# Arc welding robot arm

**Who needs it**
- Small metal shops that buy from our catalogue. They weld frames and trailer parts by hand, lack welders, and have no robot engineer.

**What it is**
- A floor-standing six-axis robot arm for MIG/MAG welding. We plan 300 a year.

**What it must do**
- Carry 6 kg with a reach of 2,012 mm, from the first axis to the wrist centre. The load's centre lies up to 100 mm ahead of the tool flange and 80 mm off its axis.
- Swing 150° and bend the wrist 120° either way.
- Reach 170°/s on the three main axes and 350°/s on the wrist axes.
- Bring the wire tip back within 0.15 mm.
- If control fails at full speed and reach, end the base swing with only a cheap part to replace.

**What it must fit**
- Tool flange to ISO 9409-1-40-4-M6.
- Customers' plinths: four M16 on a 390 mm square.
- Forklift forks 100 × 45 mm, 660 mm between centres.
- Our control cabinet: six 220 V servo drives, 24 V brakes, plug-in cables.
- Our wire feeder, carried on the arm: 6.2 kg, 214 × 150 × 190 mm, four M6 feet on 163 × 104 mm.
- Our air-cooled 350 A torch, with a 36 mm shank, and its collision sensor.
- A place to hang a 15 kg wire spool later.

**Where it works**
- Spatter, grinding dust and dripping water: IP54.
- No welding current may pass through the arm.
- It keeps its position count while unplugged.
- Its cables can be replaced where it stands.

**Limits**
- 450 kg as delivered, with feeder and everything it stands on.
- Its foot stays within 1,000 × 900 mm.
- Works cost €9,000, without cabinet, feeder and torch.

## Design

## What the load asks of each axis

The worst case is the arm straight out and level. With estimated link masses, the moment about J2, the shoulder axis, is 44 × 0.39 (lower arm) + 26 × 0.8 (elbow) + 9 × 0.8 (feeder and mount) + 13 × 1.5 (forearm) + 2.4 × 1.85 (tilting body) + 6 × 2.03 (load) = 81 kg m, or about 800 N m. J3 holds 13 × 0.75 + 2.4 × 1.1 + 6 × 1.28 + 35 × 0.05 (elbow and feeder) = 22 kg m, about 215 N m.

At the wrist, the load's centre is √(200² + 80²) = 215 mm from J5. That gives 59 N × 0.215 m = 12.7 N m, and about 13.4 with the tilting body's own weight. J4 sees much the same with the wrist bent square. J6 holds 59 × 0.08 = 4.7 N m.

## Dividing 2,012 mm

The shoulder stands 185 ahead of J1. The lower arm is 750 long, and the forearm spans √(160² + 1,065²) = 1,077, which makes up the reach. Two equal links of 913 would let the wrist fold closer to the shoulder, but would carry elbow and feeder 163 further out: 35 kg × 9.81 × 0.163 = 56 N m more on J2. I take the short lower arm and accept the dead zone.

The J3 motor sits at the elbow. A parallel linkage would bring its 9.3 kg down to the turret, but that saves only 9.3 × 9.81 × 0.75 = 68 N m, and costs a rod, a lever and their bearings. J2 has enough torque to do without a balancer too.

The feeder rides on the elbow. At the wrist it would load J2 with 111 N m instead of about 50; on the turret it would have to push wire through a longer hose.

## Drives: torque against speed

| Axis | Needed, holding | Rated / peak | Motor and ratio |
|---|---|---|---|
| J1 | none | 570 / 1,700 N m | 2 kW, 112.5:1 |
| J2 | 800 | 980 / 2,900 | 3 kW, 121:1 |
| J3 | 215 | 412 / 1,030 | 2 kW, 121:1 |
| J4 | 13.4 | 39 / 98 | 400 W, 75:1 |
| J5 | 13.4 | 16 / 34 | 100 W, 75:1 |
| J6 | 4.7 | 7 / 23 | 100 W, 50:1 |

J1 only accelerates. The outstretched arm has about 127 kg m², so the peak torque gives 13 rad/s² and reaches 170°/s in about a quarter of a second.

Cycloidal reducers drive J1 to J3, and strain wave units the wrist. All are bought with their own output bearings, so only J4 and J5 get a second bearing, as a support. J1 and J3 share a motor, and so do J5 and J6; both choices serve the cost aim.

The ratios cost motor speed. At 170°/s J2's motor turns at 170 / 6 × 121 = 3,430 rpm, while 3 kW at 9.55 N m means a rated 3,000. The full 190°/s takes 3,830. The motors are therefore ordered for short runs above rated speed, at up to 4,000 rpm for J1 to J3 and 6,000 for the wrist.

## Cables through a turning base

A reducer in line with its motor would be simplest on J1, but the cables would then loop round the outside, in the spatter. I use a hollow reducer and stand the motor beside it, on a spur pair of 32 and 98 teeth. The pair comes before the reducer, so its play is divided: 0.12 mm at a radius of 98, through 36.75:1, is 0.07 mm at the wrist centre.

The 36 mm harness lies in a slack loop on the floor plate and rises through a tube of 52 bore. Nearly a metre of it shares the twist. It leaves the turret in a 30 mm sleeve, runs inside the lower arm and loops round the elbow. Four 6 mm leads pass on through the hollow J4 drive, in a tube of 20 bore.

At J5 the last two leads coil on a nylon reel like a clock spring. The torch hose is too thick for the hollow drives and stays outside, on a wire stay.

## A slim wrist

A J5 motor in line with its reducer would end 171 mm from the wrist's centre plane. I lay it across the housing, 135 behind the axis, and drive the reducer by a toothed belt of 1.5:1. The belt's cover then ends at 105. The J6 motor lies inside the tilting body and drives its reducer directly.

## Iron below, aluminium above

Base, turret and lower arm are ductile iron. An aluminium lower arm would take about 24 kg off, worth 83 N m at J2, but with the same section it would bend 2.4 times as far. From the elbow outward weight counts for more: a kilogram at the wrist costs J2 18 N m. Elbow, forearm tube and wrist housing are therefore cast in A356.

All are sand castings. At 300 a year and €9,000 a robot, the steel dies for die casting would not pay. The process asks for draft, 3 mm of stock on most machined faces, and openings that hold the cores; three in the lower arm are closed with rubber caps. The forearm is split into tube and wrist housing, so that each core stays short.

The tilting body is milled, since four of its six sides carry seats. Brackets and steel plates are laser cut, shafts and the tool mount's discs turned, and the two small cable holders sintered in nylon.

## Foot and runaway stop

I design the foot for 3,200 N m, J2's peak plus a tenth. A skirt and six ribs lead it from the J1 reducer to the base's drum. The floor plate puts its anchors 670 apart at the closest, so each of two pulls with 3,200 / 0.67 / 2 = 2.4 kN.

A runaway at 190°/s carries about 700 J. A rigid stop would pass that shock into the castings. Instead a lug on the turret meets a 30 mm steel pin, which bends and is renewed.

## Welding current and position memory

A 14 mm laminate disc separates the torch from the flange, and no screw bridges it. The feeder's wire is live too, so the feeder stands on rubber feet. Two lithium cells behind a cover of their own feed the encoders. Their leads join the harness behind the sockets, so unplugging the cabinet does not touch them, and one cell can be changed while the other holds the count.

## Assembly and service

The J1 reducer goes under the turret, and both are lowered over the centre tube and screwed from below. Then follow the floor plate, the J1 and J2 drives and the lower arm. Elbow and wrist are built on the bench and bolted on, and then the harness is drawn in. Its connector modules unclip and the fittings round it are split, so it can be drawn out of a standing robot.

## Check against the brief

- **6 kg at 2,012 mm:** met; J5 is tightest, at 13.4 of 16 N m.
- **Swing and wrist bend:** met, ±170° and ±137°; at 137° the insulating disc clears the wrist housing by only about 1 mm. Casting tolerances can use that up, so J5's range has to shrink, though not below 120°, or the fork's edge be cut back.
- **Speeds:** rated 190°/s and at least 400°/s; to be tested, as the motors run above rated speed.
- **0.15 mm return:** to be tested.
- **Runaway:** pin sized by calculation for 700 J; the J1 rotor's share and the motor's push have still to be added, and the anchors checked for the pin's blow; to be tested.
- **Flange, plinth, cabinet, feeder, torch and sensor:** met by four M6 on a 40 mm circle, holes on the 390 mm square, 220 V motors with 24 V brakes, M6 feet on 163 × 104 mm and a 36 mm clamp. The cabinet's plugs and the sensor's 46 mm screw circle are assumed and need confirming. On a plinth the base stands without its floor plate, and an open plinth would let the harness hang out. A steel sheet 480 mm square and 2 mm thick, with four 18 mm holes on the 390 mm square for the plinth's screws, therefore comes in the box, to be clamped under the base. The model leaves it out.
- **Forks:** met; the pockets are 652 between centres, 70 high inside, and 138 wide beside the screw heads.
- **Spool:** post and arm are there, and a 13.5 mm hole in the arm takes an M12 spindle, so that no shop has to drill. The spindle comes later, with the spool, and has to hold it on the outside, 20 mm off the arm and clear of the nuts. 15 kg, and the elbow's room past a full spool, to be tested.
- **IP54:** gaskets, shaft seals and a drained deck; to be tested.
- **No welding current in the arm:** the disc and the feeder's rubber feet see to it; to be tested. A spool's spindle will have to insulate as well.
- **Position count:** met while the cells last, as their leads bypass the sockets; how long that is at 1 mA must be worked out once the cells are chosen.
- **Cable change on site:** provided for; to be tried.
- **Mass:** estimated at 402 kg, or 406 with the sheet for a plinth; to be weighed.
- **Foot:** met, 845 × 812 mm over the fork pockets.
- **Cost:** not costed; the parts list must be priced against the €9,000 before release. Sand castings, shared motors and bought reducers serve it.

One weak spot I don't accept: only J1, J2 backward and J3 downward have hard stops, and the rest rely on software and brakes. If control fails, the arm can run on into the turret, and without a plinth its head meets the floor at 119° forward. Before release J2 forward and J3 upward need hard stops too, sized for what they must absorb, even if they cost a few degrees of travel. This need is missed, and the model has neither stop. The outstretched arm has about 91 kg m² about J2 and 20 about J3, which at 190°/s carry 500 J and 110 J; the motors' rotors and their push come on top. Still to be worked out are where each stop can stand, on the floor and on a plinth, how far it must give, and whether the castings bear its force. The same goes for the two buffers drawn, only 16 mm high. No stop saves a person within the arm's reach, so the manual demands a fence whose gate cuts the drives.

Weak spots still open: the wrist axes stay without hard stops. J4 and J5 need them too, and J6 a trailing one for its 440°. The outside hose can catch on a fixture, so the manual must ask for a slow first run past each. The J6 lead coil is 40° short of wound tight at the end of travel. The reel clears its cover by 1.8 mm, and tolerances may take 1.6 of that; the first covers have to be measured.

design.py (build123d, millimetres) builds the pieces and their assembly, and ends with product, the parts list, where each made piece names the folder of its shop programs. Its other words: bodies: what moves as one, the first standing still; joins: how the copies of a body hold; joints: a tree, each at 0 in the pose drawn; couples: gears, screws, belts and cables; cables: drawn only; order: each copy with the way it comes from, and how far; show: about six seconds of the product at work; stands: false if it is held, hung or bolted down; mounted: what a wall, door or bench holds; yearly: how many are made in a year; spec: the ratings, loads, sizes and flows of such a product; drives: what moves each axis; tools: tool points with their payload. Part 1 of 5:

FILE: design.py
"""Six-axis arc welding robot, 6 kg at 2012 mm, with its wire feeder, torch and floor plate."""

import functools
import math
from bisect import bisect
from itertools import accumulate
from typing import NamedTuple

from build123d import *


# ---------------------------------------------------------------- axes and pose
PLATE_T = 20  # floor plate
DISC_Z = 297  # top of the turret's disc
J2_X, J2_H = 185, 158  # shoulder: ahead of J1, above the disc
ARM_L, ELBOW_UP, FORE_L, FLANGE_X = 750, 160, 1065, 100
SWING, LEAN, DIP, ROLL, TILT = 35, 28, 6.5, 17, 57
J1_RANGE, J3_UP, J3_DOWN, J4_RANGE, J5_RANGE, J6_RANGE = 170, 90, 80, 155, 137, 220
J2_BACK, J2_FORWARD = 100, 137  # at 140 the arm would meet the turret's disc

BASE = Pos(0, 0, PLATE_T) * Rot(0, 0, -SWING)
TURRET = Pos(0, 0, DISC_Z)
ARM = TURRET * Pos(J2_X, 0, J2_H) * Rot(0, -LEAN, 0)
ELBOW = ARM * Pos(0, 0, ARM_L) * Rot(0, LEAN + DIP, 0) * Pos(0, 0, ELBOW_UP)
FORE = ELBOW * Rot(ROLL, 0, 0)
WRIST = FORE * Pos(FORE_L, 0, 0)
TILTER = WRIST * Rot(0, TILT, 0)
TOOL = TILTER * Pos(FLANGE_X, 0, 0) * Rot(0, 90, 0) * Rot(0, 0, 180)  # z out of the flange, x toward the torch

# ---------------------------------------------------------------- shop standards
PITCH = {3: 0.5, 4: 0.7, 5: 0.8, 6: 1, 8: 1.25, 10: 1.5, 12: 1.75, 16: 2, 20: 2.5}
TAP_DRILL = {3: 2.5, 4: 3.3, 5: 4.2, 6: 5, 8: 6.8, 10: 8.5, 12: 10.2, 16: 14, 20: 17.5}
CLEAR = {3: 3.4, 4: 4.5, 5: 5.5, 6: 6.6, 8: 9, 10: 11, 12: 13.5, 16: 18}
HEAD = {3: 5.5, 4: 7, 5: 8.5, 6: 10, 8: 13, 10: 16, 12: 18, 16: 24}
HEX_KEY = {3: 2.5, 4: 3, 5: 4, 6: 5, 8: 6, 10: 8, 12: 10, 16: 14}
STOCK = 3  # machining allowance on castings
LEAD_IN = 0.6  # chamfer of seats and spigots
EDGE_BREAK = 0.4  # of cut edges that a hand meets
RING_LEAD, RING_LEAD_ANGLE = 2.5, 30  # lead-in of the bores that an O-ring slides into
PILOT_PLAY, MILLED_PLAY = 0.04, 0.14  # off the diameter of each spigot, turned or milled
UP = (Align.CENTER, Align.CENTER, Align.MIN)
MIDDLE = [(0, 0)]


def top(z, x=0, y=0):
    return Plane((x, y, z), (1, 0, 0), (0, 0, 1))


def under(z, x=0, y=0):
    return Plane((x, y, z), (1, 0, 0), (0, 0, -1))


def right(y, x=0, z=0):
    """A face that looks to the robot's right, -y."""
    return Plane((x, y, z), (1, 0, 0), (0, -1, 0))


def left(y, x=0, z=0):
    return Plane((x, y, z), (1, 0, 0), (0, 1, 0))


def front(x, y=0, z=0):
    return Plane((x, y, z), (0, 1, 0), (1, 0, 0))


def back(x, y=0, z=0):
    return Plane((x, y, z), (0, 1, 0), (-1, 0, 0))


def polar(r, angle):
    return r * math.cos(math.radians(angle)), r * math.sin(math.radians(angle))


def circle_of(pcd, count, start=0):
    return [polar(pcd / 2, start + 360 * k / count) for k in range(count)]


def corners(a, b):
    return [(a / 2, b / 2), (-a / 2, b / 2), (-a / 2, -b / 2), (a / 2, -b / 2)]


class Holes(NamedTuple):
    """Like holes in one face, whose z points out of the metal."""

    face: Plane
    spots: list
    d: float
    depth: float
    kind: str = "drilled"  # or tapped, reamed, seat (a close bore with a lead-in), ringed (a seat for an O-ring), pocket
    through: bool = False

    @property
    def lead(self):
        """Width and depth of the chamfer at the mouth."""
        return {"seat": (LEAD_IN, LEAD_IN), "ringed": (RING_LEAD * math.tan(math.radians(RING_LEAD_ANGLE)), RING_LEAD)}.get(self.kind)

    @property
    def drill_depth(self):
        return self.depth + 2 * PITCH[self.d] if self.kind == "tapped" and not self.through else self.depth

    def places(self, above=0):
        return [self.face.location * Pos(x, y, above) for x, y in self.spots]


def tapped(face, spots, m, depth, through=False):
    return Holes(face, spots, m, depth, "tapped", through)


def clearance(face, spots, m, depth):
    return Holes(face, spots, CLEAR[m], depth, "drilled", True)


def seat(face, d, depth, spots=MIDDLE):
    return Holes(face, spots, d, depth, "seat")


def reducer_seat(face, unit):
    return Holes(face, MIDDLE, unit.body, unit.behind + 1, "ringed")


def zero_hole(face, spot, d, depth, through=False):
    """Each of J1 to J5 has a pair of these; a setting pin enters both when the axis stands at its zero."""
    return Holes(face, [spot], d, depth, "reamed", through)


def pocket(face, d, depth, spots=MIDDLE):
    return Holes(face, spots, d, depth, "pocket")


def cut(*groups):
    """Takes groups of holes out of the part that is being built. Through holes run out 1 past their depth."""
    for holes in groups:
        r, end = holes.d / 2, holes.depth + holes.through
        wall = [(r + holes.lead[0], 0), (r, -holes.lead[1])] if holes.lead else [(r, 0)]
        wall.append((r, -end))
        if holes.drill_depth > holes.depth:
            wall += [(TAP_DRILL[holes.d] / 2, -end), (TAP_DRILL[holes.d] / 2, -holes.drill_depth)]
        tool = Solid.revolve(Face(Wire.make_polygon([(x, 0, z) for x, z in [(0, 0), *wall, (0, wall[-1][1])]])), 360, Axis.Z)
        with Locations(*holes.places()):
            add(tool, mode=Mode.SUBTRACT)


def boss(face, d, height, spots=MIDDLE, draft=0, mode=Mode.ADD):
    """Round bosses that stand on a face; d is the diameter at their top."""
    with Locations(*[face.location * Pos(x, y) for x, y in spots]):
        if draft:
            Cone(d / 2 + height * math.tan(math.radians(draft)), d / 2, height, align=UP, mode=mode)
        else:
            Cylinder(d / 2, height, align=UP, mode=mode)


def block(face, length, width, height, mode=Mode.ADD):
    with Locations(face.location):
        Box(length, width, height, align=UP, mode=mode)


def faced(face, d, reach=STOCK + 1):
    """Mills the stock off a face, inside a circle."""
    boss(face, d, reach, mode=Mode.SUBTRACT)


def outline(points, plane=Plane.XY):
    """A face through corners (x, y) or (x, y, radius)."""
    with BuildSketch() as sketch:
        with BuildLine():
            Polyline(*[p[:2] for p in points], close=True)
        make_face()
        for p in points:
            if len(p) > 2:
                fillet(sketch.vertices().sort_by_distance(p[:2])[0], p[2])
    face = sketch.face()
    return plane * (face if face.normal_at().Z > 0 else -face)


def turned(points, face=Plane.XY, mode=Mode.ADD):
    """Revolves corners (r, z) or (r, z, radius) about a face's z."""
    return revolve(outline(points, Plane(face.origin, face.x_dir, -face.y_dir)), Axis(face.origin, face.z_dir), mode=mode)


def pad(face, length, width, radius, height, draft, mode=Mode.ADD):
    """A drafted pad with round corners that stands on a face; its sizes hold at the top."""
    grow = height * math.tan(math.radians(draft))
    ends = [outline([(x, y, radius + g) for x, y in corners(length + 2 * g, width + 2 * g)], face.offset(z)) for z, g in ((0, grow), (height, 0))]
    return loft(ends, ruled=True, mode=mode)


def edges_in(part, face, reach=1e-4):
    """The edges of a part that lie in a face's plane."""
    return [e for e in part.edges() if all(abs(face.to_local_coords(e @ t).Z) < reach for t in (0, 0.3, 0.6, 1))]


def teeth(module, count, backlash):
    """An involute spur wheel, 20 degrees, with a tooth on +x."""
    r = module * count / 2
    base, root, tip = r * math.cos(math.radians(20)), r - 1.25 * module, r + module
    involute = lambda angle: math.tan(angle) - angle
    half = lambda at: math.degrees((math.pi * module / 2 - backlash) / (2 * r) + involute(math.radians(20)) - involute(math.acos(min(base / at, 1))))
    foot = max(base, r - 0.9 * module)
    radii, edges = [foot, (foot + tip) / 2, tip], []
    heel = half(foot) + math.degrees(0.13 * module / root)
    for k in range(count):
        a, step = 360 * k / count, 360 / count
        edges += [
            Edge.make_line(polar(root, a - heel), polar(foot, a - half(foot))),
            Edge.make_three_point_arc(*[polar(at, a - half(at)) for at in radii]),
            Edge.make_three_point_arc(*[polar(tip, a + s * half(tip)) for s in (-1, 0, 1)]),
            Edge.make_three_point_arc(*[polar(at, a + half(at)) for at in radii[::-1]]),
            Edge.make_line(polar(foot, a + half(foot)), polar(root, a + heel)),
            Edge.make_three_point_arc(polar(root, a + heel), polar(root, a + step / 2), polar(root, a + step - heel)),
        ]
    return Face(Wire(edges))


# ---------------------------------------------------------------- lofted bodies
def section(x, high, y0, y1, n, draft=1.5):
    """The outline across x: y0 to y1 wide, +-high. n: 2 an ellipse, 5 nearly square. Both halves lean in from the parting at y = 0."""
    edges, slope = [], math.tan(math.radians(draft))
    for wide in (y1, y0):
        lean = min(slope * abs(wide), 0.6 * high)
        turns = [k * math.pi / 400 for k in range(401)]
        rise = [abs(math.sin(t)) ** (2 / n) if 0 < k < 400 else 0 for k, t in enumerate(turns)]
        fine = [Vector(x, wide * r, (high - lean * r) * math.copysign(abs(math.cos(t)) ** (2 / n), math.cos(t))) for t, r in zip(turns, rise)]
        run = [0, *accumulate((b - a).length for a, b in zip(fine, fine[1:]))]
        spots = [(bisect(run, s := run[-1] * k / 12) - 1, s) for k in range(1, 12)]
        points = [fine[0], *(fine[i] + (fine[i + 1] - fine[i]) * ((s - run[i]) / (run[i + 1] - run[i])) for i, s in spots), fine[-1]]
        ways = [Vector(0, way * wide, -lean).normalized() * (run[-1] / 12) for way in (1, -1)]
        edges.append(Edge.make_spline(points, ways, parameters=list(range(13)), scale=False))
    return Wire(edges)


def flowing(rows, count=20):
    """A smooth solid through rows (x, high, y0, y1, n), lofted at even steps on curves that never overshoot them."""
    steps = [b[0] - a[0] for a, b in zip(rows, rows[1:])]
    rates = [[(v - u) / h for u, v in zip(a, b)] for a, b, h in zip(rows, rows[1:], steps)]
    slopes = [rates[0], *([2 * p * q / (p + q) if p * q > 0 else 0 for p, q in zip(a, b)] for a, b in zip(rates, rates[1:])), rates[-1]]
    wires = []
    for i in range(count):
        s, k = i * sum(steps) / (count - 1), 0
        while k < len(steps) - 1 and s > steps[k]:
            s, k = s - steps[k], k + 1
        t, h = s / steps[k], steps[k]
        wires.append(section(*[(1 + 2 * t) * (1 - t) ** 2 * a + t * (1 - t) ** 2 * h * p + t * t * (3 - 2 * t) * b + t * t * (t - 1) * h * q for a, b, p, q in zip(rows[k], rows[k + 1], slopes[k], slopes[k + 1])]))
    return Solid.make_loft(wires)


# ---------------------------------------------------------------- sizes of the bought drives
class Servo(NamedTuple):
    frame: float
    pcd: float
    m: int  # flange screws
    pilot: float
    pilot_l: float
    flange: float
    shaft: float
    shaft_l: float
    end_m: int  # thread in the shaft's end
    key: float
    key_l: float
    stator: float  # lengths, from the flange's face back
    brake: float
    encoder: float
    power_z: float  # where the power leaves
    plugs: tuple  # threads of the sockets for power and brake, and for the encoder; none on a motor with leads

    @property
    def spots(self):
        return circle_of(self.pcd, 4, 45)

    @property
    def key_z(self):
        return self.shaft_l - self.key_l / 2 - 2

    @property
    def outlet(self):
        return back(-self.frame / 2, 0, -self.power_z)

    @property
    def sockets(self):
        """Thread and face of each socket. The shaft points along z, the sockets along -x."""
        return list(zip(self.plugs, (self.outlet, back(-0.4 * self.frame, 0, -self.stator - self.brake - self.encoder / 2))))


SERVO_2KW = Servo(130, 145, 8, 110, 5, 14, 22, 55, 8, 6, 32, 92, 52, 40, 50, (38, 20))
SERVO_3KW = SERVO_2KW._replace(stator=118)
SERVO_400W = Servo(60, 70, 5, 50, 3, 8, 14, 30, 5, 5, 16, 74, 32, 24, 50, (12, 12))
SERVO_100W = Servo(40, 46, 4, 30, 2.5, 5, 8, 25, 3, 3, 16, 52, 25, 18, 36, ())


class Reducer(NamedTuple):
    """The flange lies from z = 0 to its thickness, and the output looks along +z."""

    od: float
    flange: float
    pcd: float
    count: int
    m: int
    body: float
    behind: float  # body behind the flange
    nose: float  # z of the body's front
    out_d: float
    out_z: float
    out_spots: list
    out_m: int
    bore: float
    ratio: float
    ring: float = 0  # bore of the O-ring in a strain wave unit's output, inside its screws

    @property
    def spots(self):
        return circle_of(self.pcd, self.count, 180 / self.count)

    @property
    def out_threads(self):
        return Holes(top(self.out_z), self.out_spots, self.out_m, 2 * self.out_m + 1)


CLUSTER = [(58, 0), (73, -8.5), (73, 8.5), (88, -17), (88, 0), (88, 17)]  # six screws on each post of the shoulder's carrier
CLUSTERS = [polar(math.hypot(x, y), a + math.degrees(math.atan2(y, x))) for a in (30, 150, 270) for x, y in CLUSTER]
J1_UNIT = Reducer(250, 22, 232, 12, 10, 210, 24, 52, 176, 60, circle_of(136, 9), 12, 80, 36.75)
J2_UNIT = Reducer(294, 22, 272, 16, 10, 238, 34, 44, 200, 50, CLUSTERS, 10, 30, 121)
J3_UNIT = Reducer(176, 18, 160, 12, 8, 144, 26, 34, 124, 40, circle_of(92, 9, 90), 10, 30, 121)
J4_UNIT = Reducer(115, 9, 102, 12, 4, 90, 27.5, 18, 76, 21, circle_of(57, 12), 4, 36, 50, 42)
J5_UNIT = Reducer(80, 7, 71, 8, 4, 62, 20, 16, 46, 20, circle_of(27, 6), 5, 11, 50, 14)
J6_UNIT = Reducer(73, 7, 65, 8, 3, 56, 10, 26, 45, 30, circle_of(34, 8, 22.5), 3, 7, 50, 16)
INPUT_SEAL = (40, 62, 7)  # shaft, bore, width: on the input gears of J2 and J3
J1_MODULE, J1_PINION_Z, J1_GEAR_Z = 2, 32, 98
J4_MODULE, J4_PINION_Z, J4_GEAR_Z = 1.5, 24, 36
BACKLASH = 0.06  # off each wheel's tooth
BELT_PITCH, BELT_TEETH, BELT_W, BELT_C = 3, 140, 9, 134.66  # HTD 3M, 420 long
SMALL_PULLEY_Z, LARGE_PULLEY_Z = 40, 60
SLEEVE_D = 30  # the grey harness sleeve
BUFFER_D, BUFFER_H, BUFFER_STUD = 36, 16, 10  # polyurethane end buffers of J2 and J3
FACE_CORD, FACE_GROOVE = 1.5, (1.15, 2)  # O-rings under motors, covers and outputs, and the depth and width of their grooves
MOTOR_RING, J4_MOTOR_RING, J6_MOTOR_RING, J6_CASE_RING, CAP_RING = 115, 54, 26, 34, 62  # their bores; the first lies under the motors of J1 to J3
SEAL_LEAD_ANGLE = 20  # of the cones over which the lip seals slide, DIN 3760


class Clip(NamedTuple):
    """A P-clip, DIN 3016."""

    bore: float
    width: float
    band: float
    reach: float  # from the screw to the middle of what it holds
    m: int

    @property
    def up(self):
        return self.bore / 2 + self.band


SLEEVE_CLIP, TRUNK_CLIP = Clip(SLEEVE_D + 1, 15, 2, 25, 6), Clip(35, 15, 2, 27, 6)


def ring_way(face, bore):
    """The circle that a round O-ring's middle follows."""
    return face * Face(Wire.make_circle((bore + FACE_CORD) / 2))


def groove(way):
    """An O-ring's groove, along the outline of a face that looks out of the metal."""
    outer, inner = (Face(way.outer_wire().offset_2d(side * FACE_GROOVE[1] / 2)) for side in (1, -1))
    add(Solid.extrude(outer, -way.normal_at() * FACE_GROOVE[0]) - Solid.extrude(inner, -way.normal_at() * FACE_GROOVE[0]), mode=Mode.SUBTRACT)


def seal_lead(shaft, tip):
    """The length of the cone that opens a lip seal from the diameter tip to its shaft's."""
    return (shaft - tip) / 2 / math.tan(math.radians(SEAL_LEAD_ANGLE))


def motor_seats(face, motor):
    """Pilot bore and threads for a servo's flange."""
    return seat(face, motor.pilot, motor.pilot_l + 1), tapped(face, motor.spots, motor.m, 2 * motor.m)


# ---------------------------------------------------------------- base
BASE_W, BASE_CORNER, BASE_FLANGE = 480, 50, 24
DRUM_D, DRUM_H, DRUM_WALL = 462, 255, 10  # diameter at the top
DECK_Z, DECK_T = 120, 14
J1_SEAT = -76  # under the turret
CARRIER_Z = DISC_Z + J1_SEAT - J1_UNIT.out_z - PLATE_T
PEDESTAL_UNDER = CARRIER_Z - 22
POCKET_X, POCKET_Y, POCKET_Z = 108, 246, 94  # fork pockets: middle of the face that each is screwed to
BOX_X, BOX_W, BOX_Z, BOX_FACED = -292, 276, 50, 98  # connector box at the back
WINDOW, THROAT = (236, 64), (190, 66)
BASE_RIBS, RIB_T, ARCH = range(30, 360, 60), 12, (80, 76)  # they and the hub's skirt carry the tilting moment
RIB_FOOT = 46  # the harness's slack loop lies under ribs and skirt
POST_X, POST_W, POST_H = -262, 86, 189  # post of the J1 stop
HATCH_FACE, HATCH, HATCH_CORNER = back(BOX_X, 179, BOX_Z), (82, 92), 6  # beside the connector plate the encoders' cells have a cover of their own
CELL_ROOM, CELL_ROOM_DEPTH, CELL_WAY = (60, 70), 44, (20, 44)  # their room, and the way of their leads into the connector box
HATCH_THREADS = tapped(HATCH_FACE, corners(71, 81), 4, 9)
TUBE_SEAL, CENTRE_BORE = (60, 80, 8), 52  # the harness rises through J1 in a centre tube
J1_ZERO_XY = (-217, 0)
BASE_SPOTS = corners(390, 390)
BASE_HOLES = clearance(under(0), BASE_SPOTS, 16, BASE_FLANGE)
BASE_SPOT_FACES = pocket(top(BASE_FLANGE + 1), 34, 6, BASE_SPOTS)
CARRIER_SEAT = seat(top(CARRIER_Z + 4), J1_UNIT.out_d, 4)
CARRIER_SPOT_FACES = pocket(under(PEDESTAL_UNDER - 3), 22, 5, J1_UNIT.out_spots)
CARRIER_HOLES = clearance(under(PEDESTAL_UNDER), J1_UNIT.out_spots, J1_UNIT.out_m, 22)
PEDESTAL_FACE = under(PEDESTAL_UNDER + 2)
CENTRE_SPOT_FACE = pocket(under(PEDESTAL_UNDER), 102, 2)
CENTRE_SEAT = seat(PEDESTAL_FACE, TUBE_SEAL[0], CARRIER_Z - PEDESTAL_FACE.origin.Z)
J1_DRAIN = tapped(PEDESTAL_FACE, [polar(41, -135)], 10, CENTRE_SEAT.depth, True)  # the old grease of J1 leaves here, under the reducer
DRAIN_WALL, DRAIN_ANGLE = 12, 100
DRAIN_PORT = tapped(Plane((*polar(235.5, DRAIN_ANGLE), 38), (0, 0, 1), (*polar(1, DRAIN_ANGLE), 0)), MIDDLE, 10, DRAIN_WALL, True)  # a hose leads it out through the drum
BASE_EARTH = tapped(under(DECK_Z - DECK_T - 4, -185), MIDDLE, 6, 10)  # its face stays bare
DECK_PORTS = tapped(top(DECK_Z), circle_of(280, 6), 10, DECK_T, True)  # they hold the casting while it is milled, and are plugged
WEEPS = [Holes(Plane((*polar(234, a), DECK_Z + 4.5), (0, 0, 1), (*polar(1, a), 0)), MIDDLE, 8, 24, through=True) for a in (90, 130)]  # what gets in under the turret runs out here
BASE_ZERO = zero_hole(top(DRUM_H), J1_ZERO_XY, 8, 16)
POCKET_LEDGE = POCKET_Z - 41
POCKET_SCREWS = [(0, 18), (0, -18)]
POCKET_THREADS = [tapped(side(y, x, POCKET_Z), POCKET_SCREWS, 12, 20) for side, y in ((right, -POCKET_Y), (left, POCKET_Y)) for x in (POCKET_X, -POCKET_X)]
PANEL_SPOTS = [*corners(254, 78), *corners(84, 78)]
PANEL_THREADS = tapped(back(BOX_X, 0, BOX_Z), PANEL_SPOTS, 5, 10)
STOP_D, STOP_L, STOP_SLEEVE = 30, 180, (36, 40)
STOP_SOCKET = seat(top(POST_H, POST_X), STOP_D, 3 * STOP_D)
STOP_THREAD = tapped(back(POST_X - 30, 0, POST_H - 52), MIDDLE, 8, 30 - STOP_D / 2, True)  # at the depth where the pin bears on neither side


@functools.cache
def base_body():
    """The outside as cast: drum, square flange, pads for the pockets, connector box, battery box and stop post."""
    with BuildPart() as base:
        foot = DRUM_D / 2 + (DRUM_H - BASE_FLANGE) * math.tan(math.radians(1.1))
        turned([(0, -STOCK), (foot + 4, -STOCK), (foot + 4, BASE_FLANGE), (foot, BASE_FLANGE, 3.5), (DRUM_D / 2, DRUM_H), (0, DRUM_H)])
        pad(top(-STOCK), BASE_W, BASE_W, BASE_CORNER, BASE_FLANGE + STOCK, 2)
        for x, y in corners(2 * POCKET_X, 2 * (POCKET_Y + 2 - 42)):
            pad(top(-STOCK, x, y), 42, 84, 6, POCKET_Z + 38 + STOCK, 1.1)
        pad(top(-STOCK, BOX_X + 58.5), 120, BOX_W, 6, DECK_Z + STOCK, 1.1)
        pad(top(-STOCK, BOX_X + 24.5, HATCH_FACE.origin.Y - 8), CELL_ROOM_DEPTH + 9, HATCH[0] + 26, 6, BOX_FACED + 4 + STOCK, 1.1)
        pad(top(DECK_Z - 10, POST_X + 17), 92, POST_W, 26, POST_H - DECK_Z + 10, 1.1)
        inner = DRUM_D / 2 - DRUM_WALL
        turned([(0, CARRIER_Z + 4 + STOCK), (98, CARRIER_Z + 4 + STOCK), (100, DECK_Z, 8), (inner - 3, DECK_Z, 8), (inner, DRUM_H + 1), (0, DRUM_H + 1)], mode=Mode.SUBTRACT)
        boss(top(DECK_Z - 1), 22, DRUM_H - DECK_Z + 1, BASE_ZERO.spots, 1.1)
    return base.part


@functools.cache
def base_room():
    """The cored room under the deck, with the hub's skirt and six ribs, the way out through the connector box, and the room of the cells."""
    inner, roof = DRUM_D / 2 - DRUM_WALL + 2, DECK_Z - DECK_T
    with BuildPart() as room:
        turned([(0, -STOCK), (inner + 2, -STOCK), (inner - 1, roof, 8), (101, roof, 6), (98.5, RIB_FOOT - 2, 3), (89, RIB_FOOT - 2, 3), (86, PEDESTAL_UNDER, 4), (0, PEDESTAL_UNDER)])
        for angle in BASE_RIBS:
            pad(Plane((*polar(163, angle), roof + 5), (*polar(1, angle), 0), (0, 0, -1)), 138, RIB_T, 2, roof + 5 - RIB_FOOT, 1.5, Mode.SUBTRACT)
        boss(BASE_EARTH.face.offset(-5), 24, 5 + STOCK, draft=5, mode=Mode.SUBTRACT)
        half, high = ARCH[0] / 2, ARCH[1]
        extrude(outline([(-half - 2, 20), (half + 2, 20), (half, high, 20), (-half, high, 20)], front(-108)), 38)
        ways = ((BOX_X - 8, WINDOW), (BOX_X + 22, WINDOW), (BOX_X + 54, THROAT), (BOX_X + 94, THROAT))
        loft([outline([(y, z, 10) for y, z in corners(*size)], back(x, 0, BOX_Z)) for x, size in ways], ruled=True)
        pad(HATCH_FACE.offset(-CELL_ROOM_DEPTH), *CELL_ROOM, HATCH_CORNER, CELL_ROOM_DEPTH + 8, 0)
        pad(left(THROAT[0] / 2 - 10, BOX_X + CELL_ROOM_DEPTH - CELL_WAY[0] / 2 - 1, BOX_Z + 6), *CELL_WAY, 6, HATCH_FACE.origin.Y - THROAT[0] / 2, 0)
    return room.part


def make_base():
    with BuildPart() as base:
        add(base_body())
        add(base_room(), mode=Mode.SUBTRACT)
        block(under(0), 800, 800, 10, Mode.SUBTRACT)
        block(back(BOX_X, 0, BOX_FACED / 2), BASE_W, BOX_FACED, 10, Mode.SUBTRACT)
        for side, y in ((right, -POCKET_Y), (left, POCKET_Y)):
            block(side(y, 0, POCKET_LEDGE + 50), 400, 100, 10, Mode.SUBTRACT)
        faced(CARRIER_SEAT.face, 204)
        faced(BASE_EARTH.face, 30)
        cut(DECK_PORTS, *WEEPS, BASE_HOLES, BASE_SPOT_FACES, CARRIER_SEAT, CARRIER_SPOT_FACES, CARRIER_HOLES, CENTRE_SPOT_FACE, CENTRE_SEAT, J1_DRAIN)
        cut(BASE_EARTH, BASE_ZERO, *POCKET_THREADS, PANEL_THREADS, HATCH_THREADS, DRAIN_PORT, STOP_SOCKET, STOP_THREAD)
    return base.part


# ---------------------------------------------------------------- turret
DISC_D, DISC_T = 474, 18
LUG_X, LUG_W = 290, 42  # meets the J1 stop 1.4 degrees past the range
RING_D, J2_SEAT_Y, RING_Y, J2_MOTOR_Y = 300, 10, 82, 92  # shoulder housing
WEB_Y, WEB_T, WEB_TOE, WEB_SLOPE = 11, 22, -172, 42
RIBS = [(60, 130), (118, 42), (190, 20)]  # under the shoulder housing: place and height
J1_CENTRES, J1_MOTOR_ANGLE, J1_MOTOR_Z = J1_MODULE * (J1_PINION_Z + J1_GEAR_Z) / 2, 120, 8
J1_MOTOR_XY = polar(J1_CENTRES, J1_MOTOR_ANGLE)
J1_FACE, J1_MOTOR_FACE = under(J1_SEAT), top(J1_MOTOR_Z, *J1_MOTOR_XY)
J2_FACE, J2_MOTOR_FACE = right(J2_SEAT_Y, J2_X, J2_H), left(J2_MOTOR_Y, J2_X, J2_H)
J1_BORE, J1_THREADS = reducer_seat(J1_FACE, J1_UNIT), tapped(J1_FACE, J1_UNIT.spots, J1_UNIT.m, 16)
J1_MOTOR_SEAT, J1_MOTOR_THREADS = motor_seats(J1_MOTOR_FACE, SERVO_2KW)
PINION_ROOM, J1_MOTOR_GROOVE = pocket(J1_MOTOR_FACE, 74, 60), ring_way(J1_MOTOR_FACE, MOTOR_RING)
J2_BORE, J2_THREADS = reducer_seat(J2_FACE, J2_UNIT), tapped(J2_FACE, J2_UNIT.spots, J2_UNIT.m, 22)
J2_MOTOR_SEAT, J2_MOTOR_THREADS = motor_seats(J2_MOTOR_FACE, SERVO_3KW)
J2_MOTOR_GROOVE = ring_way(J2_MOTOR_FACE, MOTOR_RING)
J2_SEAL_SEAT = seat(J2_MOTOR_FACE.offset(-J2_MOTOR_SEAT.depth), INPUT_SEAL[1], INPUT_SEAL[2] + 1)
J2_SHAFT_HOLE = pocket(right(J2_MOTOR_Y - 26, J2_X, J2_H), 46, 26 + STOCK)  # bored with the reducer's seat; the motor's seat is centred on it
TUBE_SEAL_SEAT = seat(under(-DISC_T), TUBE_SEAL[1], TUBE_SEAL[2] + 1)
HOOD_R, HOOD_H, HOOD_WALL = 39, 62, 8  # over the centre tube; the harness divides in it
HOOD_ROOM = [(0, -DISC_T), (HOOD_R - HOOD_WALL + 2, -DISC_T), (HOOD_R - HOOD_WALL, HOOD_H - HOOD_WALL, 10), (0, HOOD_H - HOOD_WALL)]
OUTLET_FACE, OUTLET_SPOTS, TUNNEL_R = right(-122, 0, 21), [(-28, 11), (-28, -11)], 25  # the arm's harness leaves here
OUTLET_HOLE, OUTLET_THREADS = pocket(OUTLET_FACE, 38, 106), tapped(OUTLET_FACE, OUTLET_SPOTS, 6, 12)
OUTLET_FLAT = right(OUTLET_FACE.origin.Y, -5, 26)
GROMMET_FACE = left(41, 23, 32)  # the leads of J1 and J2 leave here
GROMMET_SPOT_FACE, GROMMET_HOLE = pocket(GROMMET_FACE.offset(5), 46, 5), pocket(GROMMET_FACE, 38, 37)
BEAD_X, BEAD_END, BEAD_W, BEAD_H = -69, -209, 14, 7  # broad low rib from the web to the rim
J2_BUFFER_SEAT = pocket(top(0, -195, -70), BUFFER_D + 2, 1.5)  # the arm meets its buffer a degree past the range
J2_BUFFER_THREAD = tapped(J2_BUFFER_SEAT.face.offset(-J2_BUFFER_SEAT.depth), MIDDLE, 8, DISC_T - J2_BUFFER_SEAT.depth, True)
SPARE_THREAD = tapped(top(6, -194, 47), MIDDLE, 12, 16)  # for the user's fittings; the robot is lifted by its four fork pockets only
J2_ZERO_XZ = polar(165, 83)
TURRET_ZEROS = [zero_hole(top(0), J1_ZERO_XY, 8, DISC_T, True), zero_hole(right(12, J2_X, J2_H), J2_ZERO_XZ, 8, 22, True)]
SPOOL_FOOT = top(2, -30, 215)
SPOOL_SPOTS = [(-24, 0), (24, 0)]
SPOOL_THREADS = tapped(SPOOL_FOOT, SPOOL_SPOTS, 8, 14)
GREASE_PORT = tapped(top(J2_H + RING_D / 2 + 3, J2_X, 54), MIDDLE, 10, 14)
GREASE_WAY = Holes(GREASE_PORT.face, MIDDLE, TAP_DRILL[10], 42, through=True)
DISC_PORTS = tapped(top(0), [(-86, -28), (62, -46), (150, 150), (-180, 100), (130, -170), (-120, 186)], 8, DISC_T, True)  # the first two fill J1 with grease; all six hold the casting while it is milled
RING_PORTS = tapped(left(RING_Y, J2_X, J2_H), [polar(104, 45)], 8, RING_Y - J2_MOTOR_Y + 26, True)  # old grease leaves here
GATE_FLAT = left(DISC_D / 2 - 1.5, 0, -DISC_T / 2)  # where the gate is milled off
GEAR_ROOM = pocket(J1_FACE, 206, 54)  # the centre gear turns here


@functools.cache
def turret_casting():
    """Disc with the gear chamber below it; web, hood and shoulder housing above."""
    r, rise = RING_D / 2, math.tan(math.radians(WEB_SLOPE))
    ring, seat_z = left(0, J2_X, J2_H), J1_SEAT - STOCK
    with BuildPart() as turret:
        turned([(0, 0), (DISC_D / 2 - 0.5, 0, 6), (DISC_D / 2, -DISC_T), (130, -DISC_T, 8), (128, seat_z), (0, seat_z)])
        pad(top(-DISC_T, LUG_X - 40), 80, LUG_W, 16, DISC_T - 1, 1.5)
        boss(under(-DISC_T + 1, *J1_MOTOR_XY), 94, 46, draft=2)
        turned([(0, seat_z), (101.5, seat_z), (99.5, -DISC_T, 3), (0, -DISC_T)], mode=Mode.SUBTRACT)
        turned([(0, J2_SEAT_Y - STOCK), (r, J2_SEAT_Y - STOCK), (r - 1.5, RING_Y, 16), (92, RING_Y, 4), (90, J2_MOTOR_Y + STOCK), (0, J2_MOTOR_Y + STOCK)], ring)
        with BuildPart():
            extrude(outline([(WEB_TOE - 30, -4), (218, -4), (218, 40), (70, (70 - WEB_TOE) * rise), (WEB_TOE, 0, 40), (WEB_TOE - 30, 0)], right(WEB_Y + WEB_T + 10)), WEB_T + 20)
            foot = lambda y, way: [(y + way * 8, -4), (y + way * 8, 0), (y, 0, 6), (y - way * 4, 220)]
            extrude(outline([*foot(WEB_Y, -1), *foot(WEB_Y + WEB_T, 1)[::-1]], front(-200)), 450, mode=Mode.INTERSECT)
        for x, high in RIBS:
            extrude(outline([(WEB_Y + 8, -4), (RING_Y + 22, -4), (RING_Y - 18, high), (WEB_Y + 8, high)], front(x - 7)), 14)
        turned([(0, 0), (J2_UNIT.body / 2 - STOCK, 0), (J2_UNIT.body / 2 - STOCK - 2, J2_MOTOR_Y - 24, 8), (0, J2_MOTOR_Y - 24)], ring, Mode.SUBTRACT)
        pad(top(-1, *J1_MOTOR_XY), 132, 132, 12, J1_MOTOR_Z + STOCK + 1, 3)
        turned([(0, -1), (HOOD_R + 1.6, -1), (HOOD_R, HOOD_H, 16), (0, HOOD_H)])
        pad(top(-1, 27.5, 18.5), 57, 49, 4, HOOD_H + 1, 1.5)
        crown = OUTLET_FACE.origin.Z + TUNNEL_R
        extrude(outline([(-TUNNEL_R - 1, -1), (TUNNEL_R + 1, -1), (TUNNEL_R, crown, TUNNEL_R - 2), (-TUNNEL_R, crown, TUNNEL_R - 2)], right(-20)), 92)
        pad(top(-1, OUTLET_FLAT.origin.X, OUTLET_FLAT.origin.Y + 8), 64, 20, 4, crown + 2, 1.5)
        turned(HOOD_ROOM, mode=Mode.SUBTRACT)
        pad(top(-1, BEAD_X, (BEAD_END + WEB_Y + 4) / 2), BEAD_W, WEB_Y + 4 - BEAD_END, 6, BEAD_H + 1, 35)
        pad(top(J2_H + r - 10, J2_X + round(J2_ZERO_XZ[0]), 23), 26, 18, 6, 36, 3)
        pad(SPOOL_FOOT.offset(-5), 76, 22, 6, STOCK + 4, 3)
        boss(SPARE_THREAD.face.offset(-7), 28, 6 + STOCK, draft=10)
        boss(GREASE_PORT.face.offset(-9), 26, 8 + STOCK, draft=5)
    return turret.part


def make_turret():
    with BuildPart() as turret:
        add(turret_casting())
        faced(J1_FACE, 270)
        faced(J2_FACE, RING_D + 2)
        faced(J2_MOTOR_FACE, 190)
        block(J1_MOTOR_FACE, 136, 136, STOCK + 1, Mode.SUBTRACT)
        block(OUTLET_FLAT, 76, 50, STOCK + 2, Mode.SUBTRACT)
        block(SPOOL_FOOT, 80, 34, STOCK, Mode.SUBTRACT)
        block(GATE_FLAT, 80, 40, STOCK, Mode.SUBTRACT)
        for face in (SPARE_THREAD.face, GREASE_PORT.face):
            faced(face, 32)
        cut(J1_BORE, GEAR_ROOM, J1_THREADS, J1_MOTOR_SEAT, J1_MOTOR_THREADS, PINION_ROOM)
        groove(J1_MOTOR_GROOVE)
        cut(J2_BORE, J2_THREADS, J2_MOTOR_SEAT, J2_MOTOR_THREADS, J2_SEAL_SEAT, J2_SHAFT_HOLE)
        groove(J2_MOTOR_GROOVE)
        cut(TUBE_SEAL_SEAT, OUTLET_HOLE, OUTLET_THREADS, GROMMET_SPOT_FACE, GROMMET_HOLE, J2_BUFFER_SEAT, J2_BUFFER_THREAD, *TURRET_ZEROS)
        cut(SPARE_THREAD, SPOOL_THREADS, GREASE_PORT, GREASE_WAY, DISC_PORTS, RING_PORTS)
    return turret.part


# ---------------------------------------------------------------- lower arm
ARM_IN, ARM_OUT, ARM_WALL = -44, -154, 9  # inner and outer face
ARM_DRAFT = 5
SHANK_W, FOOT_D, HEAD_D = 136, 250, 188  # at the inner face
CARRIER_Y, FLOOR_Y = -40, -70  # faces of the carriers, floors of the scoops
SCOOP_FOOT, SCOOP_HEAD = 140, 650  # where the scoops end and the shank begins
FOOT_RIM, HEAD_RIM = -86, -116  # the outer face falls to these at the ends
FOOT_SEAT = seat(left(CARRIER_Y + 4), J2_UNIT.out_d, 4)
HEAD_SEAT = seat(left(CARRIER_Y + 4, 0, ARM_L), J3_UNIT.out_d, 4)
FOOT_FLOOR, HEAD_FLOOR = right(FLOOR_Y), right(FLOOR_Y, 0, ARM_L)
FOOT_FLOOR_D, HEAD_FLOOR_D = 200, 138
FOOT_HOLES = clearance(FOOT_FLOOR, J2_UNIT.out_spots, J2_UNIT.out_m, CARRIER_Y - FLOOR_Y)
FOOT_PLUG = tapped(FOOT_FLOOR, MIDDLE, 20, CARRIER_Y - FLOOR_Y, True)
HEAD_HOLES = clearance(HEAD_FLOOR, J3_UNIT.out_spots, J3_UNIT.out_m, CARRIER_Y - FLOOR_Y)
HEAD_SINKS = pocket(HEAD_FLOOR, 18, 11, J3_UNIT.out_spots)
HEAD_PLUG = tapped(HEAD_FLOOR, MIDDLE, 10, CARRIER_Y - FLOOR_Y, True)  # the old grease of J3 leaves here
ARM_EARTH = tapped(right(FLOOR_Y - 6, 0, ARM_L - 84), MIDDLE, 6, 10)  # its face stays bare
J3_ZERO_R = 100
ARM_ZEROS = [zero_hole(left(ARM_IN), (J2_ZERO_XZ[0], -J2_ZERO_XZ[1]), 8, ARM_WALL, True), zero_hole(left(ARM_IN, 0, ARM_L), (0, J3_ZERO_R), 8, 12)]
HUB_COVER_SPOTS = circle_of(118, 3, 30)
HUB_COVER_THREADS = tapped(HEAD_FLOOR, HUB_COVER_SPOTS, 4, 8)
BRACKET_SPOTS = [(-26, 0), (26, 0)]
BRACKET_FACES = [right(ARM_OUT - 1, 0, SCOOP_FOOT + 16), Plane((0, ARM_OUT - 1, SCOOP_HEAD - 16), (-1, 0, 0), (0, -1, 0))]
BRACKET_THREADS = [tapped(face, BRACKET_SPOTS, 6, 12, True) for face in BRACKET_FACES]
ARM_FIXTURE_HOLES = Holes(FOOT_FLOOR.offset(STOCK), [(x, z) for x in (-18, 18) for z in (118, ARM_L - 81)], 8, ARM_IN - FLOOR_Y + STOCK, through=True)  # they only hold the casting while it is milled
CORE_HOLES = [(0, z) for z in (240, 395, 550)]  # in the inner face, under rubber caps
CORE_HOLE_D = 50


def tangent_link(foot_r, head_r, half, foot_blend, head_blend):
    """Two hubs and the shank between them, blended by arcs that touch both."""
    side = []
    for r, blend, z, way in ((foot_r, foot_blend, 0, 1), (head_r, head_blend, ARM_L, -1)):
        centre = Vector(half + blend, z + way * math.sqrt((r + blend) ** 2 - (half + blend) ** 2))
        touch = Vector(0, z) + (centre - Vector(0, z)) * (r / (r + blend))
        straight = Vector(half, centre.Y)
        side.append((touch, centre + ((touch + straight) / 2 - centre).normalized() * blend, straight, Vector(0, z - way * r)))
    flip = lambda p: Vector(-p.X, p.Y)
    (a, b, c, d), (e, f, g, h) = side
    arc = Edge.make_three_point_arc
    return Face(Wire([arc(flip(a), d, a), arc(a, b, c), Edge.make_line(c, g), arc(g, f, e), arc(e, h, flip(e)), arc(flip(e), flip(f), flip(g)), Edge.make_line(flip(g), flip(c)), arc(flip(c), flip(b), flip(a))]))


def teardrop(r, tip_r, tip_z):
    """A circle drawn out toward a smaller one at tip_z."""
    sine = (r - tip_r) / tip_z
    out = Vector(math.sqrt(1 - sine**2), sine)
    way, flip = math.copysign(1, tip_z), lambda p: Vector(-p.X, p.Y)
    a, b = out * r, Vector(0, tip_z) + out * tip_r
    face = Face(Wire([Edge.make_three_point_arc(flip(a), (0, -way * r), a), Edge.make_line(a, b), Edge.make_three_point_arc(b, (0, tip_z + way * tip_r), flip(b)), Edge.make_line(flip(b), flip(a))]))
    return face if face.normal_at().Z > 0 else -face


@functools.cache
def arm_body():
    """The outside as cast: a drafted link whose outer face falls away into a scoop at each hub."""
    lean = lambda y: (ARM_IN - y) * math.tan(math.radians(ARM_DRAFT))
    with BuildPart() as arm:
        loft([right(y) * tangent_link(FOOT_D / 2 - lean(y), HEAD_D / 2 - lean(y), SHANK_W / 2 - lean(y), 240 + lean(y), 200 + lean(y)) for y in (ARM_IN, ARM_OUT - 10)], ruled=True)
        with BuildSketch(front(-200)):
            with BuildLine():
                foot = Spline((FOOT_RIM + 1, -140), (FOOT_RIM - 14, -10), (ARM_OUT, SCOOP_FOOT), tangents=[(0, 1), (0, 1)])
                head = Spline((ARM_OUT, SCOOP_HEAD), (HEAD_RIM - 8, ARM_L), (HEAD_RIM, ARM_L + 110), tangents=[(0, 1), (0, 1)])
                Line(foot @ 1, head @ 0)
                Polyline(head @ 1, (-200, ARM_L + 110), (-200, -140), foot @ 0)
            make_face()
        extrude(amount=400, dir=(1, 0, 0), mode=Mode.SUBTRACT)
        fillet([e for e in arm.edges() if max((e @ t).Y for t in (0, 1)) < FOOT_RIM + 5 and not (e.geom_type == GeomType.LINE and abs((e @ 0).Z - (e @ 1).Z) < 1)], 7)
        fillet(edges_in(arm.part, right(ARM_IN)), 5)
        for z, r, tip_r, tip_z in ((0, FOOT_D / 2 - 15, 46, SCOOP_FOOT - 48), (ARM_L, HEAD_D / 2 - 17, 44, SCOOP_HEAD - ARM_L + 46)):
            with BuildPart(mode=Mode.SUBTRACT) as scoop:
                loft([right(y, 0, z) * teardrop(r + g, tip_r + g, tip_z) for y, g in ((FLOOR_Y - STOCK, -2), (ARM_OUT - 10, 1.5))], ruled=True)
                fillet(edges_in(scoop.part, right(FLOOR_Y - STOCK)), 5)
        for pilot in (FOOT_SEAT, HEAD_SEAT):
            boss(pilot.face.offset(-9), pilot.d + 16, 9 + STOCK, draft=5)
        for face in BRACKET_FACES:
            pad(face.offset(-3), 72, 20, 6, 2 + STOCK, 3)
        boss(ARM_EARTH.face.offset(-4), 16, 3 + STOCK, draft=5)
    return arm.part


@functools.cache
def arm_room():
    """The cored shank, with a window for the harness into each scoop and three openings for the core."""
    middle, length = (SCOOP_FOOT + SCOOP_HEAD) / 2, SCOOP_HEAD - SCOOP_FOOT
    depth = ARM_IN - ARM_OUT - 2 * ARM_WALL
    half, lean = SHANK_W / 2 - ARM_WALL, depth * math.tan(math.radians(ARM_DRAFT))
    with BuildPart() as room:
        across = [(-half + 1, ARM_IN - ARM_WALL, 8), (half - 1, ARM_IN - ARM_WALL, 8), (half - 1 - lean, ARM_OUT + ARM_WALL, 8), (lean + 1 - half, ARM_OUT + ARM_WALL, 8)]
        extrude(outline(across, top(SCOOP_FOOT + 9)), length - 18)
        extrude(outline([(x, ARM_OUT + ARM_WALL + 26 + y, 10) for x, y in corners(56, 46)], top(SCOOP_FOOT - 16)), length + 32)
        boss(right(ARM_IN + 1), CORE_HOLE_D, ARM_WALL + 2, CORE_HOLES)
    return room.part


def make_lower_arm():
    with BuildPart() as arm:
        add(arm_body())
        add(arm_room(), mode=Mode.SUBTRACT)
        for pilot in (FOOT_SEAT, HEAD_SEAT):
            faced(pilot.face, pilot.d + 24)
        faced(FOOT_FLOOR, FOOT_FLOOR_D, 10)
        faced(HEAD_FLOOR, HEAD_FLOOR_D, 10)
        faced(ARM_EARTH.face, 18, STOCK)
        for face in BRACKET_FACES:
            block(face, 80, 26, STOCK, Mode.SUBTRACT)
        cut(ARM_FIXTURE_HOLES, FOOT_SEAT, HEAD_SEAT, FOOT_HOLES, FOOT_PLUG, HEAD_HOLES, HEAD_SINKS, HUB_COVER_THREADS, *BRACKET_THREADS)
        cut(HEAD_PLUG, ARM_EARTH, *ARM_ZEROS)
    return arm.part


# ---------------------------------------------------------------- elbow
ELBOW_BACK, ELBOW_NOSE = 36, 202
ELBOW_ROWS = [(ELBOW_BACK - 5, 68, -68, 86, 3.2), (70, 71, -69, 85, 3.2), (120, 75, -73, 81, 2.8), (165, 78, -74.5, 74.5, 2.1), (ELBOW_NOSE + 5, 78, -74.5, 74.5, 2)]
J3_RING_D, J3_MOTOR_Y, NECK_W = 180, 76, 44
J3_FACE, J3_MOTOR_FACE = right(0, 0, -ELBOW_UP), left(J3_MOTOR_Y, 0, -ELBOW_UP)
J3_BORE, J3_THREADS = reducer_seat(J3_FACE, J3_UNIT), tapped(J3_FACE, J3_UNIT.spots, J3_UNIT.m, 20)
J3_MOTOR_SEAT, J3_MOTOR_THREADS = motor_seats(J3_MOTOR_FACE, SERVO_2KW)
J3_MOTOR_GROOVE = ring_way(J3_MOTOR_FACE, MOTOR_RING)
J3_SEAL_SEAT = seat(J3_MOTOR_FACE.offset(-J3_MOTOR_SEAT.depth), INPUT_SEAL[1], INPUT_SEAL[2] + 1)
J3_SHAFT_HOLE = pocket(right(J3_MOTOR_Y - 24, 0, -ELBOW_UP), 46, 24 + STOCK)  # bored with the reducer's seat; the motor's seat is centred on it
J4_SEAT_X = 74.5
J4_ROOM = seat(back(ELBOW_BACK), 118, J4_SEAT_X - ELBOW_BACK)
J4_BORE, J4_THREADS = seat(back(J4_SEAT_X), J4_UNIT.body, 16), tapped(back(J4_SEAT_X), J4_UNIT.spots, J4_UNIT.m, 9)
NOSE_BEARING, NOSE_SEAL = (80, 100, 10), (80, 100, 10)
NOSE_BORE = seat(front(ELBOW_NOSE), NOSE_BEARING[1], 22)
NOSE_BEARING_X = ELBOW_NOSE - NOSE_BEARING[2] - 1  # its outer ring floats; the seal lies behind it
COVER_SPOTS = corners(96, 96)
COVER_THREADS = tapped(back(ELBOW_BACK), COVER_SPOTS, 5, 12)
FEEDER_PAD, FEEDER_SPOTS = top(86, 113), corners(100, 44)
FEEDER_THREADS = tapped(FEEDER_PAD, FEEDER_SPOTS, 8, 14)
NOSE_LUG_X, NOSE_LUG_Z, NOSE_LUG_W = 190, 77, 36  # lug on top of the nose
SIDE_Y = -82  # bosses on the right side
PORT = seat(right(SIDE_Y, 138, 2), 30, 26)  # under a black cap
ELBOW_CLIP = tapped(right(SIDE_Y, 180, -38), MIDDLE, 6, 12)
LUG_END, LUG_SEAT = -78, under(-98, 150, -60)  # lug under the barrel; the arm meets its buffer a degree past the range
J3_BUFFER_THREAD = tapped(LUG_SEAT, MIDDLE, 8, 14)
LUG_CLIP = tapped(front(172, -57, -70), MIDDLE, 6, 12)  # keeps the harness clear of the folded arm
LUG_CLIP_FLAT = [(0, 2), (0, -36)]
J4_ZERO_R = 62
ELBOW_ZEROS = [zero_hole(J3_FACE, (0, -J3_ZERO_R), 8, 20, True), zero_hole(front(ELBOW_NOSE), (0, J4_ZERO_R), 6, 8)]
BOX_FACE, BOX_SPOTS = left(90, 122), [(-54, 0), (54, 0)]  # distribution box
BOX_THREADS = tapped(BOX_FACE, BOX_SPOTS, 5, 10)
TIE_HOLES = Holes(left(NECK_W), [(104, 118), (120, 98)], 8, NECK_W, through=True)  # for cable ties
J3_GREASE_PORT = tapped(back(-J3_RING_D / 2, 40, -ELBOW_UP), MIDDLE, 10, 26, True)

@functools.cache
def elbow_body():
    """The outside as cast: the J4 barrel, the J3 ring under it, the neck between them, and the pads."""
    r = J3_RING_D / 2
    with BuildPart() as elbow:
        add(flowing(ELBOW_ROWS))
        extrude(outline([(ELBOW_BACK - 4, 0), (ELBOW_BACK - 2, -95), (ELBOW_NOSE + 2, -95), (ELBOW_NOSE + 4, 0), (ELBOW_NOSE + 2, 95), (ELBOW_BACK - 2, 95)]), 100, both=True, mode=Mode.INTERSECT)
        turned([(0, -STOCK), (r - 0.5, -STOCK), (r, 0), (r - 2.5, J3_MOTOR_Y + STOCK), (0, J3_MOTOR_Y + STOCK)], left(0, 0, -ELBOW_UP))
        neck = lambda g: [(ELBOW_BACK + 4 + g, -110), (ELBOW_BACK + 4 + g, -50), (160 - g, -50), (72 - g, -200 + g)]
        loft([outline(neck(g), right(y)) for y, g in ((0, 0), (NECK_W, 2))], ruled=True)
        extrude(outline([(-64, 34, 10), (-65, 0), (-64, -34, 10), (64, -34, 10), (65, 0), (64, 34, 10)], FEEDER_PAD.offset(STOCK)), -34)
        extrude(outline([(0, 3), (40, 1.6), (40, 6), (-40, 6), (-40, 1.6)], front(40, 0, FEEDER_PAD.origin.Z)), 150, mode=Mode.SUBTRACT)
        for side in (right, left):
            pad(side(0, NOSE_LUG_X, NOSE_LUG_Z), 18, 14, 3, NOSE_LUG_W / 2, 2)
        boss(PORT.face.offset(-22), 46, 21 + STOCK, draft=6)
        boss(ELBOW_CLIP.face.offset(-28), 18, 27 + STOCK, draft=5)
        pad(BOX_FACE.offset(-24), 124, 22, 8, 23 + STOCK, 5)
        pad(right(0, 151, -78.5), 46, 43, 5, -LUG_END, 1.2)
        extrude(outline([(165, LUG_END - 2), (177, LUG_END - 2), (177, LUG_END + 10)], top(-102)), 48, mode=Mode.SUBTRACT)  # the harness bends round this corner
        pad(left(0, 0, -ELBOW_UP - J3_ZERO_R + 4), 24, 28, 8, 20, 3)
    return elbow.part


@functools.cache
def elbow_rooms():
    """The cored bore of the barrel, and the grease room behind the J3 reducer."""
    with BuildPart() as barrel:
        turned([(0, 20), (56, 20), (56, J4_SEAT_X - STOCK, 2), (42, J4_SEAT_X - STOCK), (42, J4_SEAT_X + 15), (61, J4_SEAT_X + 15, 6), (66, 168, 8), (47, 172), (47, 215), (0, 215)], front(0))
    with BuildPart() as ring:
        turned([(0, -10), (J3_UNIT.body / 2 - STOCK, -10), (J3_UNIT.body / 2 - STOCK - 3, J3_MOTOR_Y - 22, 8), (0, J3_MOTOR_Y - 22)], left(0, 0, -ELBOW_UP))
    return barrel.part, ring.part


def make_elbow_housing():
    with BuildPart() as elbow:
        add(elbow_body())
        add(elbow_rooms(), mode=Mode.SUBTRACT)
        block(back(ELBOW_BACK, 9, 0), 170, 138, STOCK + 2, Mode.SUBTRACT)
        faced(front(ELBOW_NOSE), 170, STOCK + 2)
        faced(J3_FACE, J3_RING_D + 1)
        faced(J3_MOTOR_FACE, J3_RING_D)
        block(FEEDER_PAD, 140, 80, STOCK + 1, Mode.SUBTRACT)
        block(BOX_FACE, 140, 40, STOCK, Mode.SUBTRACT)
        block(right(SIDE_Y, 150, -10), 100, 100, STOCK, Mode.SUBTRACT)
        block(LUG_SEAT, 70, BUFFER_D + 2, STOCK + 2, Mode.SUBTRACT)
        with BuildSketch(LUG_CLIP.face):
            SlotCenterPoint((0, sum(z for _, z in LUG_CLIP_FLAT) / 2), LUG_CLIP_FLAT[0], 20)
        extrude(amount=STOCK + 2, mode=Mode.SUBTRACT)
        cut(J3_BORE, J3_THREADS, J3_MOTOR_SEAT, J3_MOTOR_THREADS, J3_SEAL_SEAT, J3_SHAFT_HOLE)
        groove(J3_MOTOR_GROOVE)
        cut(J4_ROOM, J4_BORE, J4_THREADS, NOSE_BORE, COVER_THREADS, FEEDER_THREADS, PORT, ELBOW_CLIP, BOX_THREADS, J3_GREASE_PORT, TIE_HOLES)
        cut(J3_BUFFER_THREAD, LUG_CLIP, *ELBOW_ZEROS)
    return elbow.part


# ---------------------------------------------------------------- forearm tube; its z runs along the forearm
TUBE_X, TUBE_L = 214, 307
REAR_FLANGE_D, REAR_FLANGE_T, MID_FLANGE_D, MID_FLANGE_T = 144, 11, 132, 13
TUBE_REAR_D, TUBE_FRONT_D, TUBE_WALL = 100, 94, 6
REAR_PILOT, MID_PILOT, PILOT_L = 68, 88, 4
REAR_SPOTS, MID_SPOTS = circle_of(124, 12, 15), circle_of(114, 8)
REAR_DOWEL, MID_DOWEL = [polar(62, 0)], [polar(57, 22.5)]
TUBE_BOSS_Z, TUBE_BOSS_R, TUBE_BOSS_W = 42, 56, 14  # small boss on top, in front of the rear flange
NECK_D = 108  # the rear flange is faced down to this, for the screws' heads
TUBE_HOLES = clearance(under(0), REAR_SPOTS, 6, REAR_FLANGE_T)
TUBE_THREADS = tapped(top(TUBE_L), MID_SPOTS, 6, MID_FLANGE_T + 1, True)
TUBE_DOWELS = [Holes(under(0), REAR_DOWEL, 6, REAR_FLANGE_T, "reamed", True), Holes(top(TUBE_L), MID_DOWEL, 6, MID_FLANGE_T + 1, "reamed", True)]
TUBE_ZERO = zero_hole(under(0), (0, -J4_ZERO_R), 6, REAR_FLANGE_T, True)


@functools.cache
def tube_body():
    a, b = TUBE_REAR_D / 2, TUBE_FRONT_D / 2
    rear, mid = REAR_FLANGE_D / 2 + 2, MID_FLANGE_D / 2 + 2
    with BuildPart() as tube:
        turned([(0, -8), (24, -8), (rear, -1.6), (rear, REAR_FLANGE_T + 1.5), (a, REAR_FLANGE_T + 4.5, 4), (b, TUBE_L - MID_FLANGE_T - 2.5, 4), (mid, TUBE_L - MID_FLANGE_T), (mid, TUBE_L + 1.6), (38, TUBE_L + 5.3), (0, TUBE_L + 5.3)])
        for side in (front, back):
            pad(side(0, TUBE_BOSS_R - TUBE_BOSS_W / 2, TUBE_BOSS_Z), TUBE_BOSS_W, TUBE_BOSS_W, 3, TUBE_BOSS_W / 2, 3)
    return tube.part


@functools.cache
def tube_room():
    a, b = TUBE_REAR_D / 2 - TUBE_WALL, TUBE_FRONT_D / 2 - TUBE_WALL
    with BuildPart() as room:
        turned([(0, -12), (28, -12), (28, 7), (a, 12, 5), (b, TUBE_L - 20), (b, TUBE_L + 12), (0, TUBE_L + 12)])
    return room.part


def make_forearm_tube():
    rear, pilot, c = REAR_FLANGE_D / 2, (REAR_PILOT - PILOT_PLAY) / 2, LEAD_IN
    with BuildPart() as tube:
        add(tube_body())
        add(tube_room(), mode=Mode.SUBTRACT)
        turned([(0, -PILOT_L), (pilot - c, -PILOT_L), (pilot, c - PILOT_L), (pilot, 0), (rear - 1, 0), (rear, 1), (rear, REAR_FLANGE_T), (NECK_D / 2, REAR_FLANGE_T), (NECK_D / 2, 20), (90, 20), (90, -20), (0, -20)], mode=Mode.SUBTRACT)
        turned([(0, TUBE_L), (MID_FLANGE_D / 2 - 1, TUBE_L), (MID_FLANGE_D / 2, TUBE_L - 1), (MID_FLANGE_D / 2, TUBE_L - 20), (90, TUBE_L - 20), (90, TUBE_L + 20), (0, TUBE_L + 20)], mode=Mode.SUBTRACT)
        cut(seat(top(TUBE_L), MID_PILOT, PILOT_L + 1), TUBE_HOLES, TUBE_THREADS, *TUBE_DOWELS, TUBE_ZERO)
    return tube.part


# ---------------------------------------------------------------- wrist housing; its origin is the wrist centre
WRIST_BACK, WRIST_FLANGE_T = TUBE_X + TUBE_L - FORE_L, 12
WRIST_R, CHEEK_IN, CHEEK_FLOOR, CHEEK_OUT = 59, 41, 49, 66
WRIST_ROWS = [(WRIST_BACK + 4, 46.5, -46, 46, 2), (-400, 47, -46.5, 46.5, 2), (-305, 47.5, -47.5, 47.5, 2), (-250, 50, -57, 57, 2.4), (-190, 56, -76, 76, 3.8), (-130, WRIST_R, -88, 88, 5), (-70, WRIST_R, -90, 90, 5), (WRIST_R + 10, WRIST_R, -90, 90, 5)]
WRIST_ROOM_ROWS = [(WRIST_BACK - 12, 38, -38, 38, 2), (-420, 40, -40, 40, 2), (-305, 41, -41, 41, 2), (-250, 43, -49, 49, 2.3), (-205, 47, -54, 54, 3), (-170, 48, -41, 41, 3.5), (-118, 49, -40, 40, 4)]
SLOT_X, SLOT_LIP = -92, -108  # bottom of the fork: on the axis, and at top and bottom
LID_R, LID_BACK_R, LID_BACK_X, LID_RIM = 56, 51, -130, 11  # outline of the covers
LID_SPOTS = [polar(50.5, 40), polar(50.5, -40), (-62, 48), (-62, -48), (LID_BACK_X - 32, 32), (LID_BACK_X - 32, -32)]
LID_THREADS = [tapped(face, LID_SPOTS, 4, 10) for face in (right(-CHEEK_OUT), left(CHEEK_OUT))]
WRIST_HOLES = clearance(back(WRIST_BACK), MID_SPOTS, 6, WRIST_FLANGE_T)
WRIST_DOWEL = Holes(back(WRIST_BACK), [(x, -y) for x, y in MID_DOWEL], 6.2, WRIST_FLANGE_T, through=True)
WRIST_NECK_D = 102
J5_FACE, BEARING_FACE = left(CHEEK_FLOOR), right(-CHEEK_FLOOR)
CHEEK_T = CHEEK_FLOOR - CHEEK_IN
J5_BORE, J5_THREADS = seat(J5_FACE, J5_UNIT.body, CHEEK_T + 1), tapped(J5_FACE, J5_UNIT.spots, J5_UNIT.m, CHEEK_T, True)
WRIST_BEARING = (55, 72, 9)
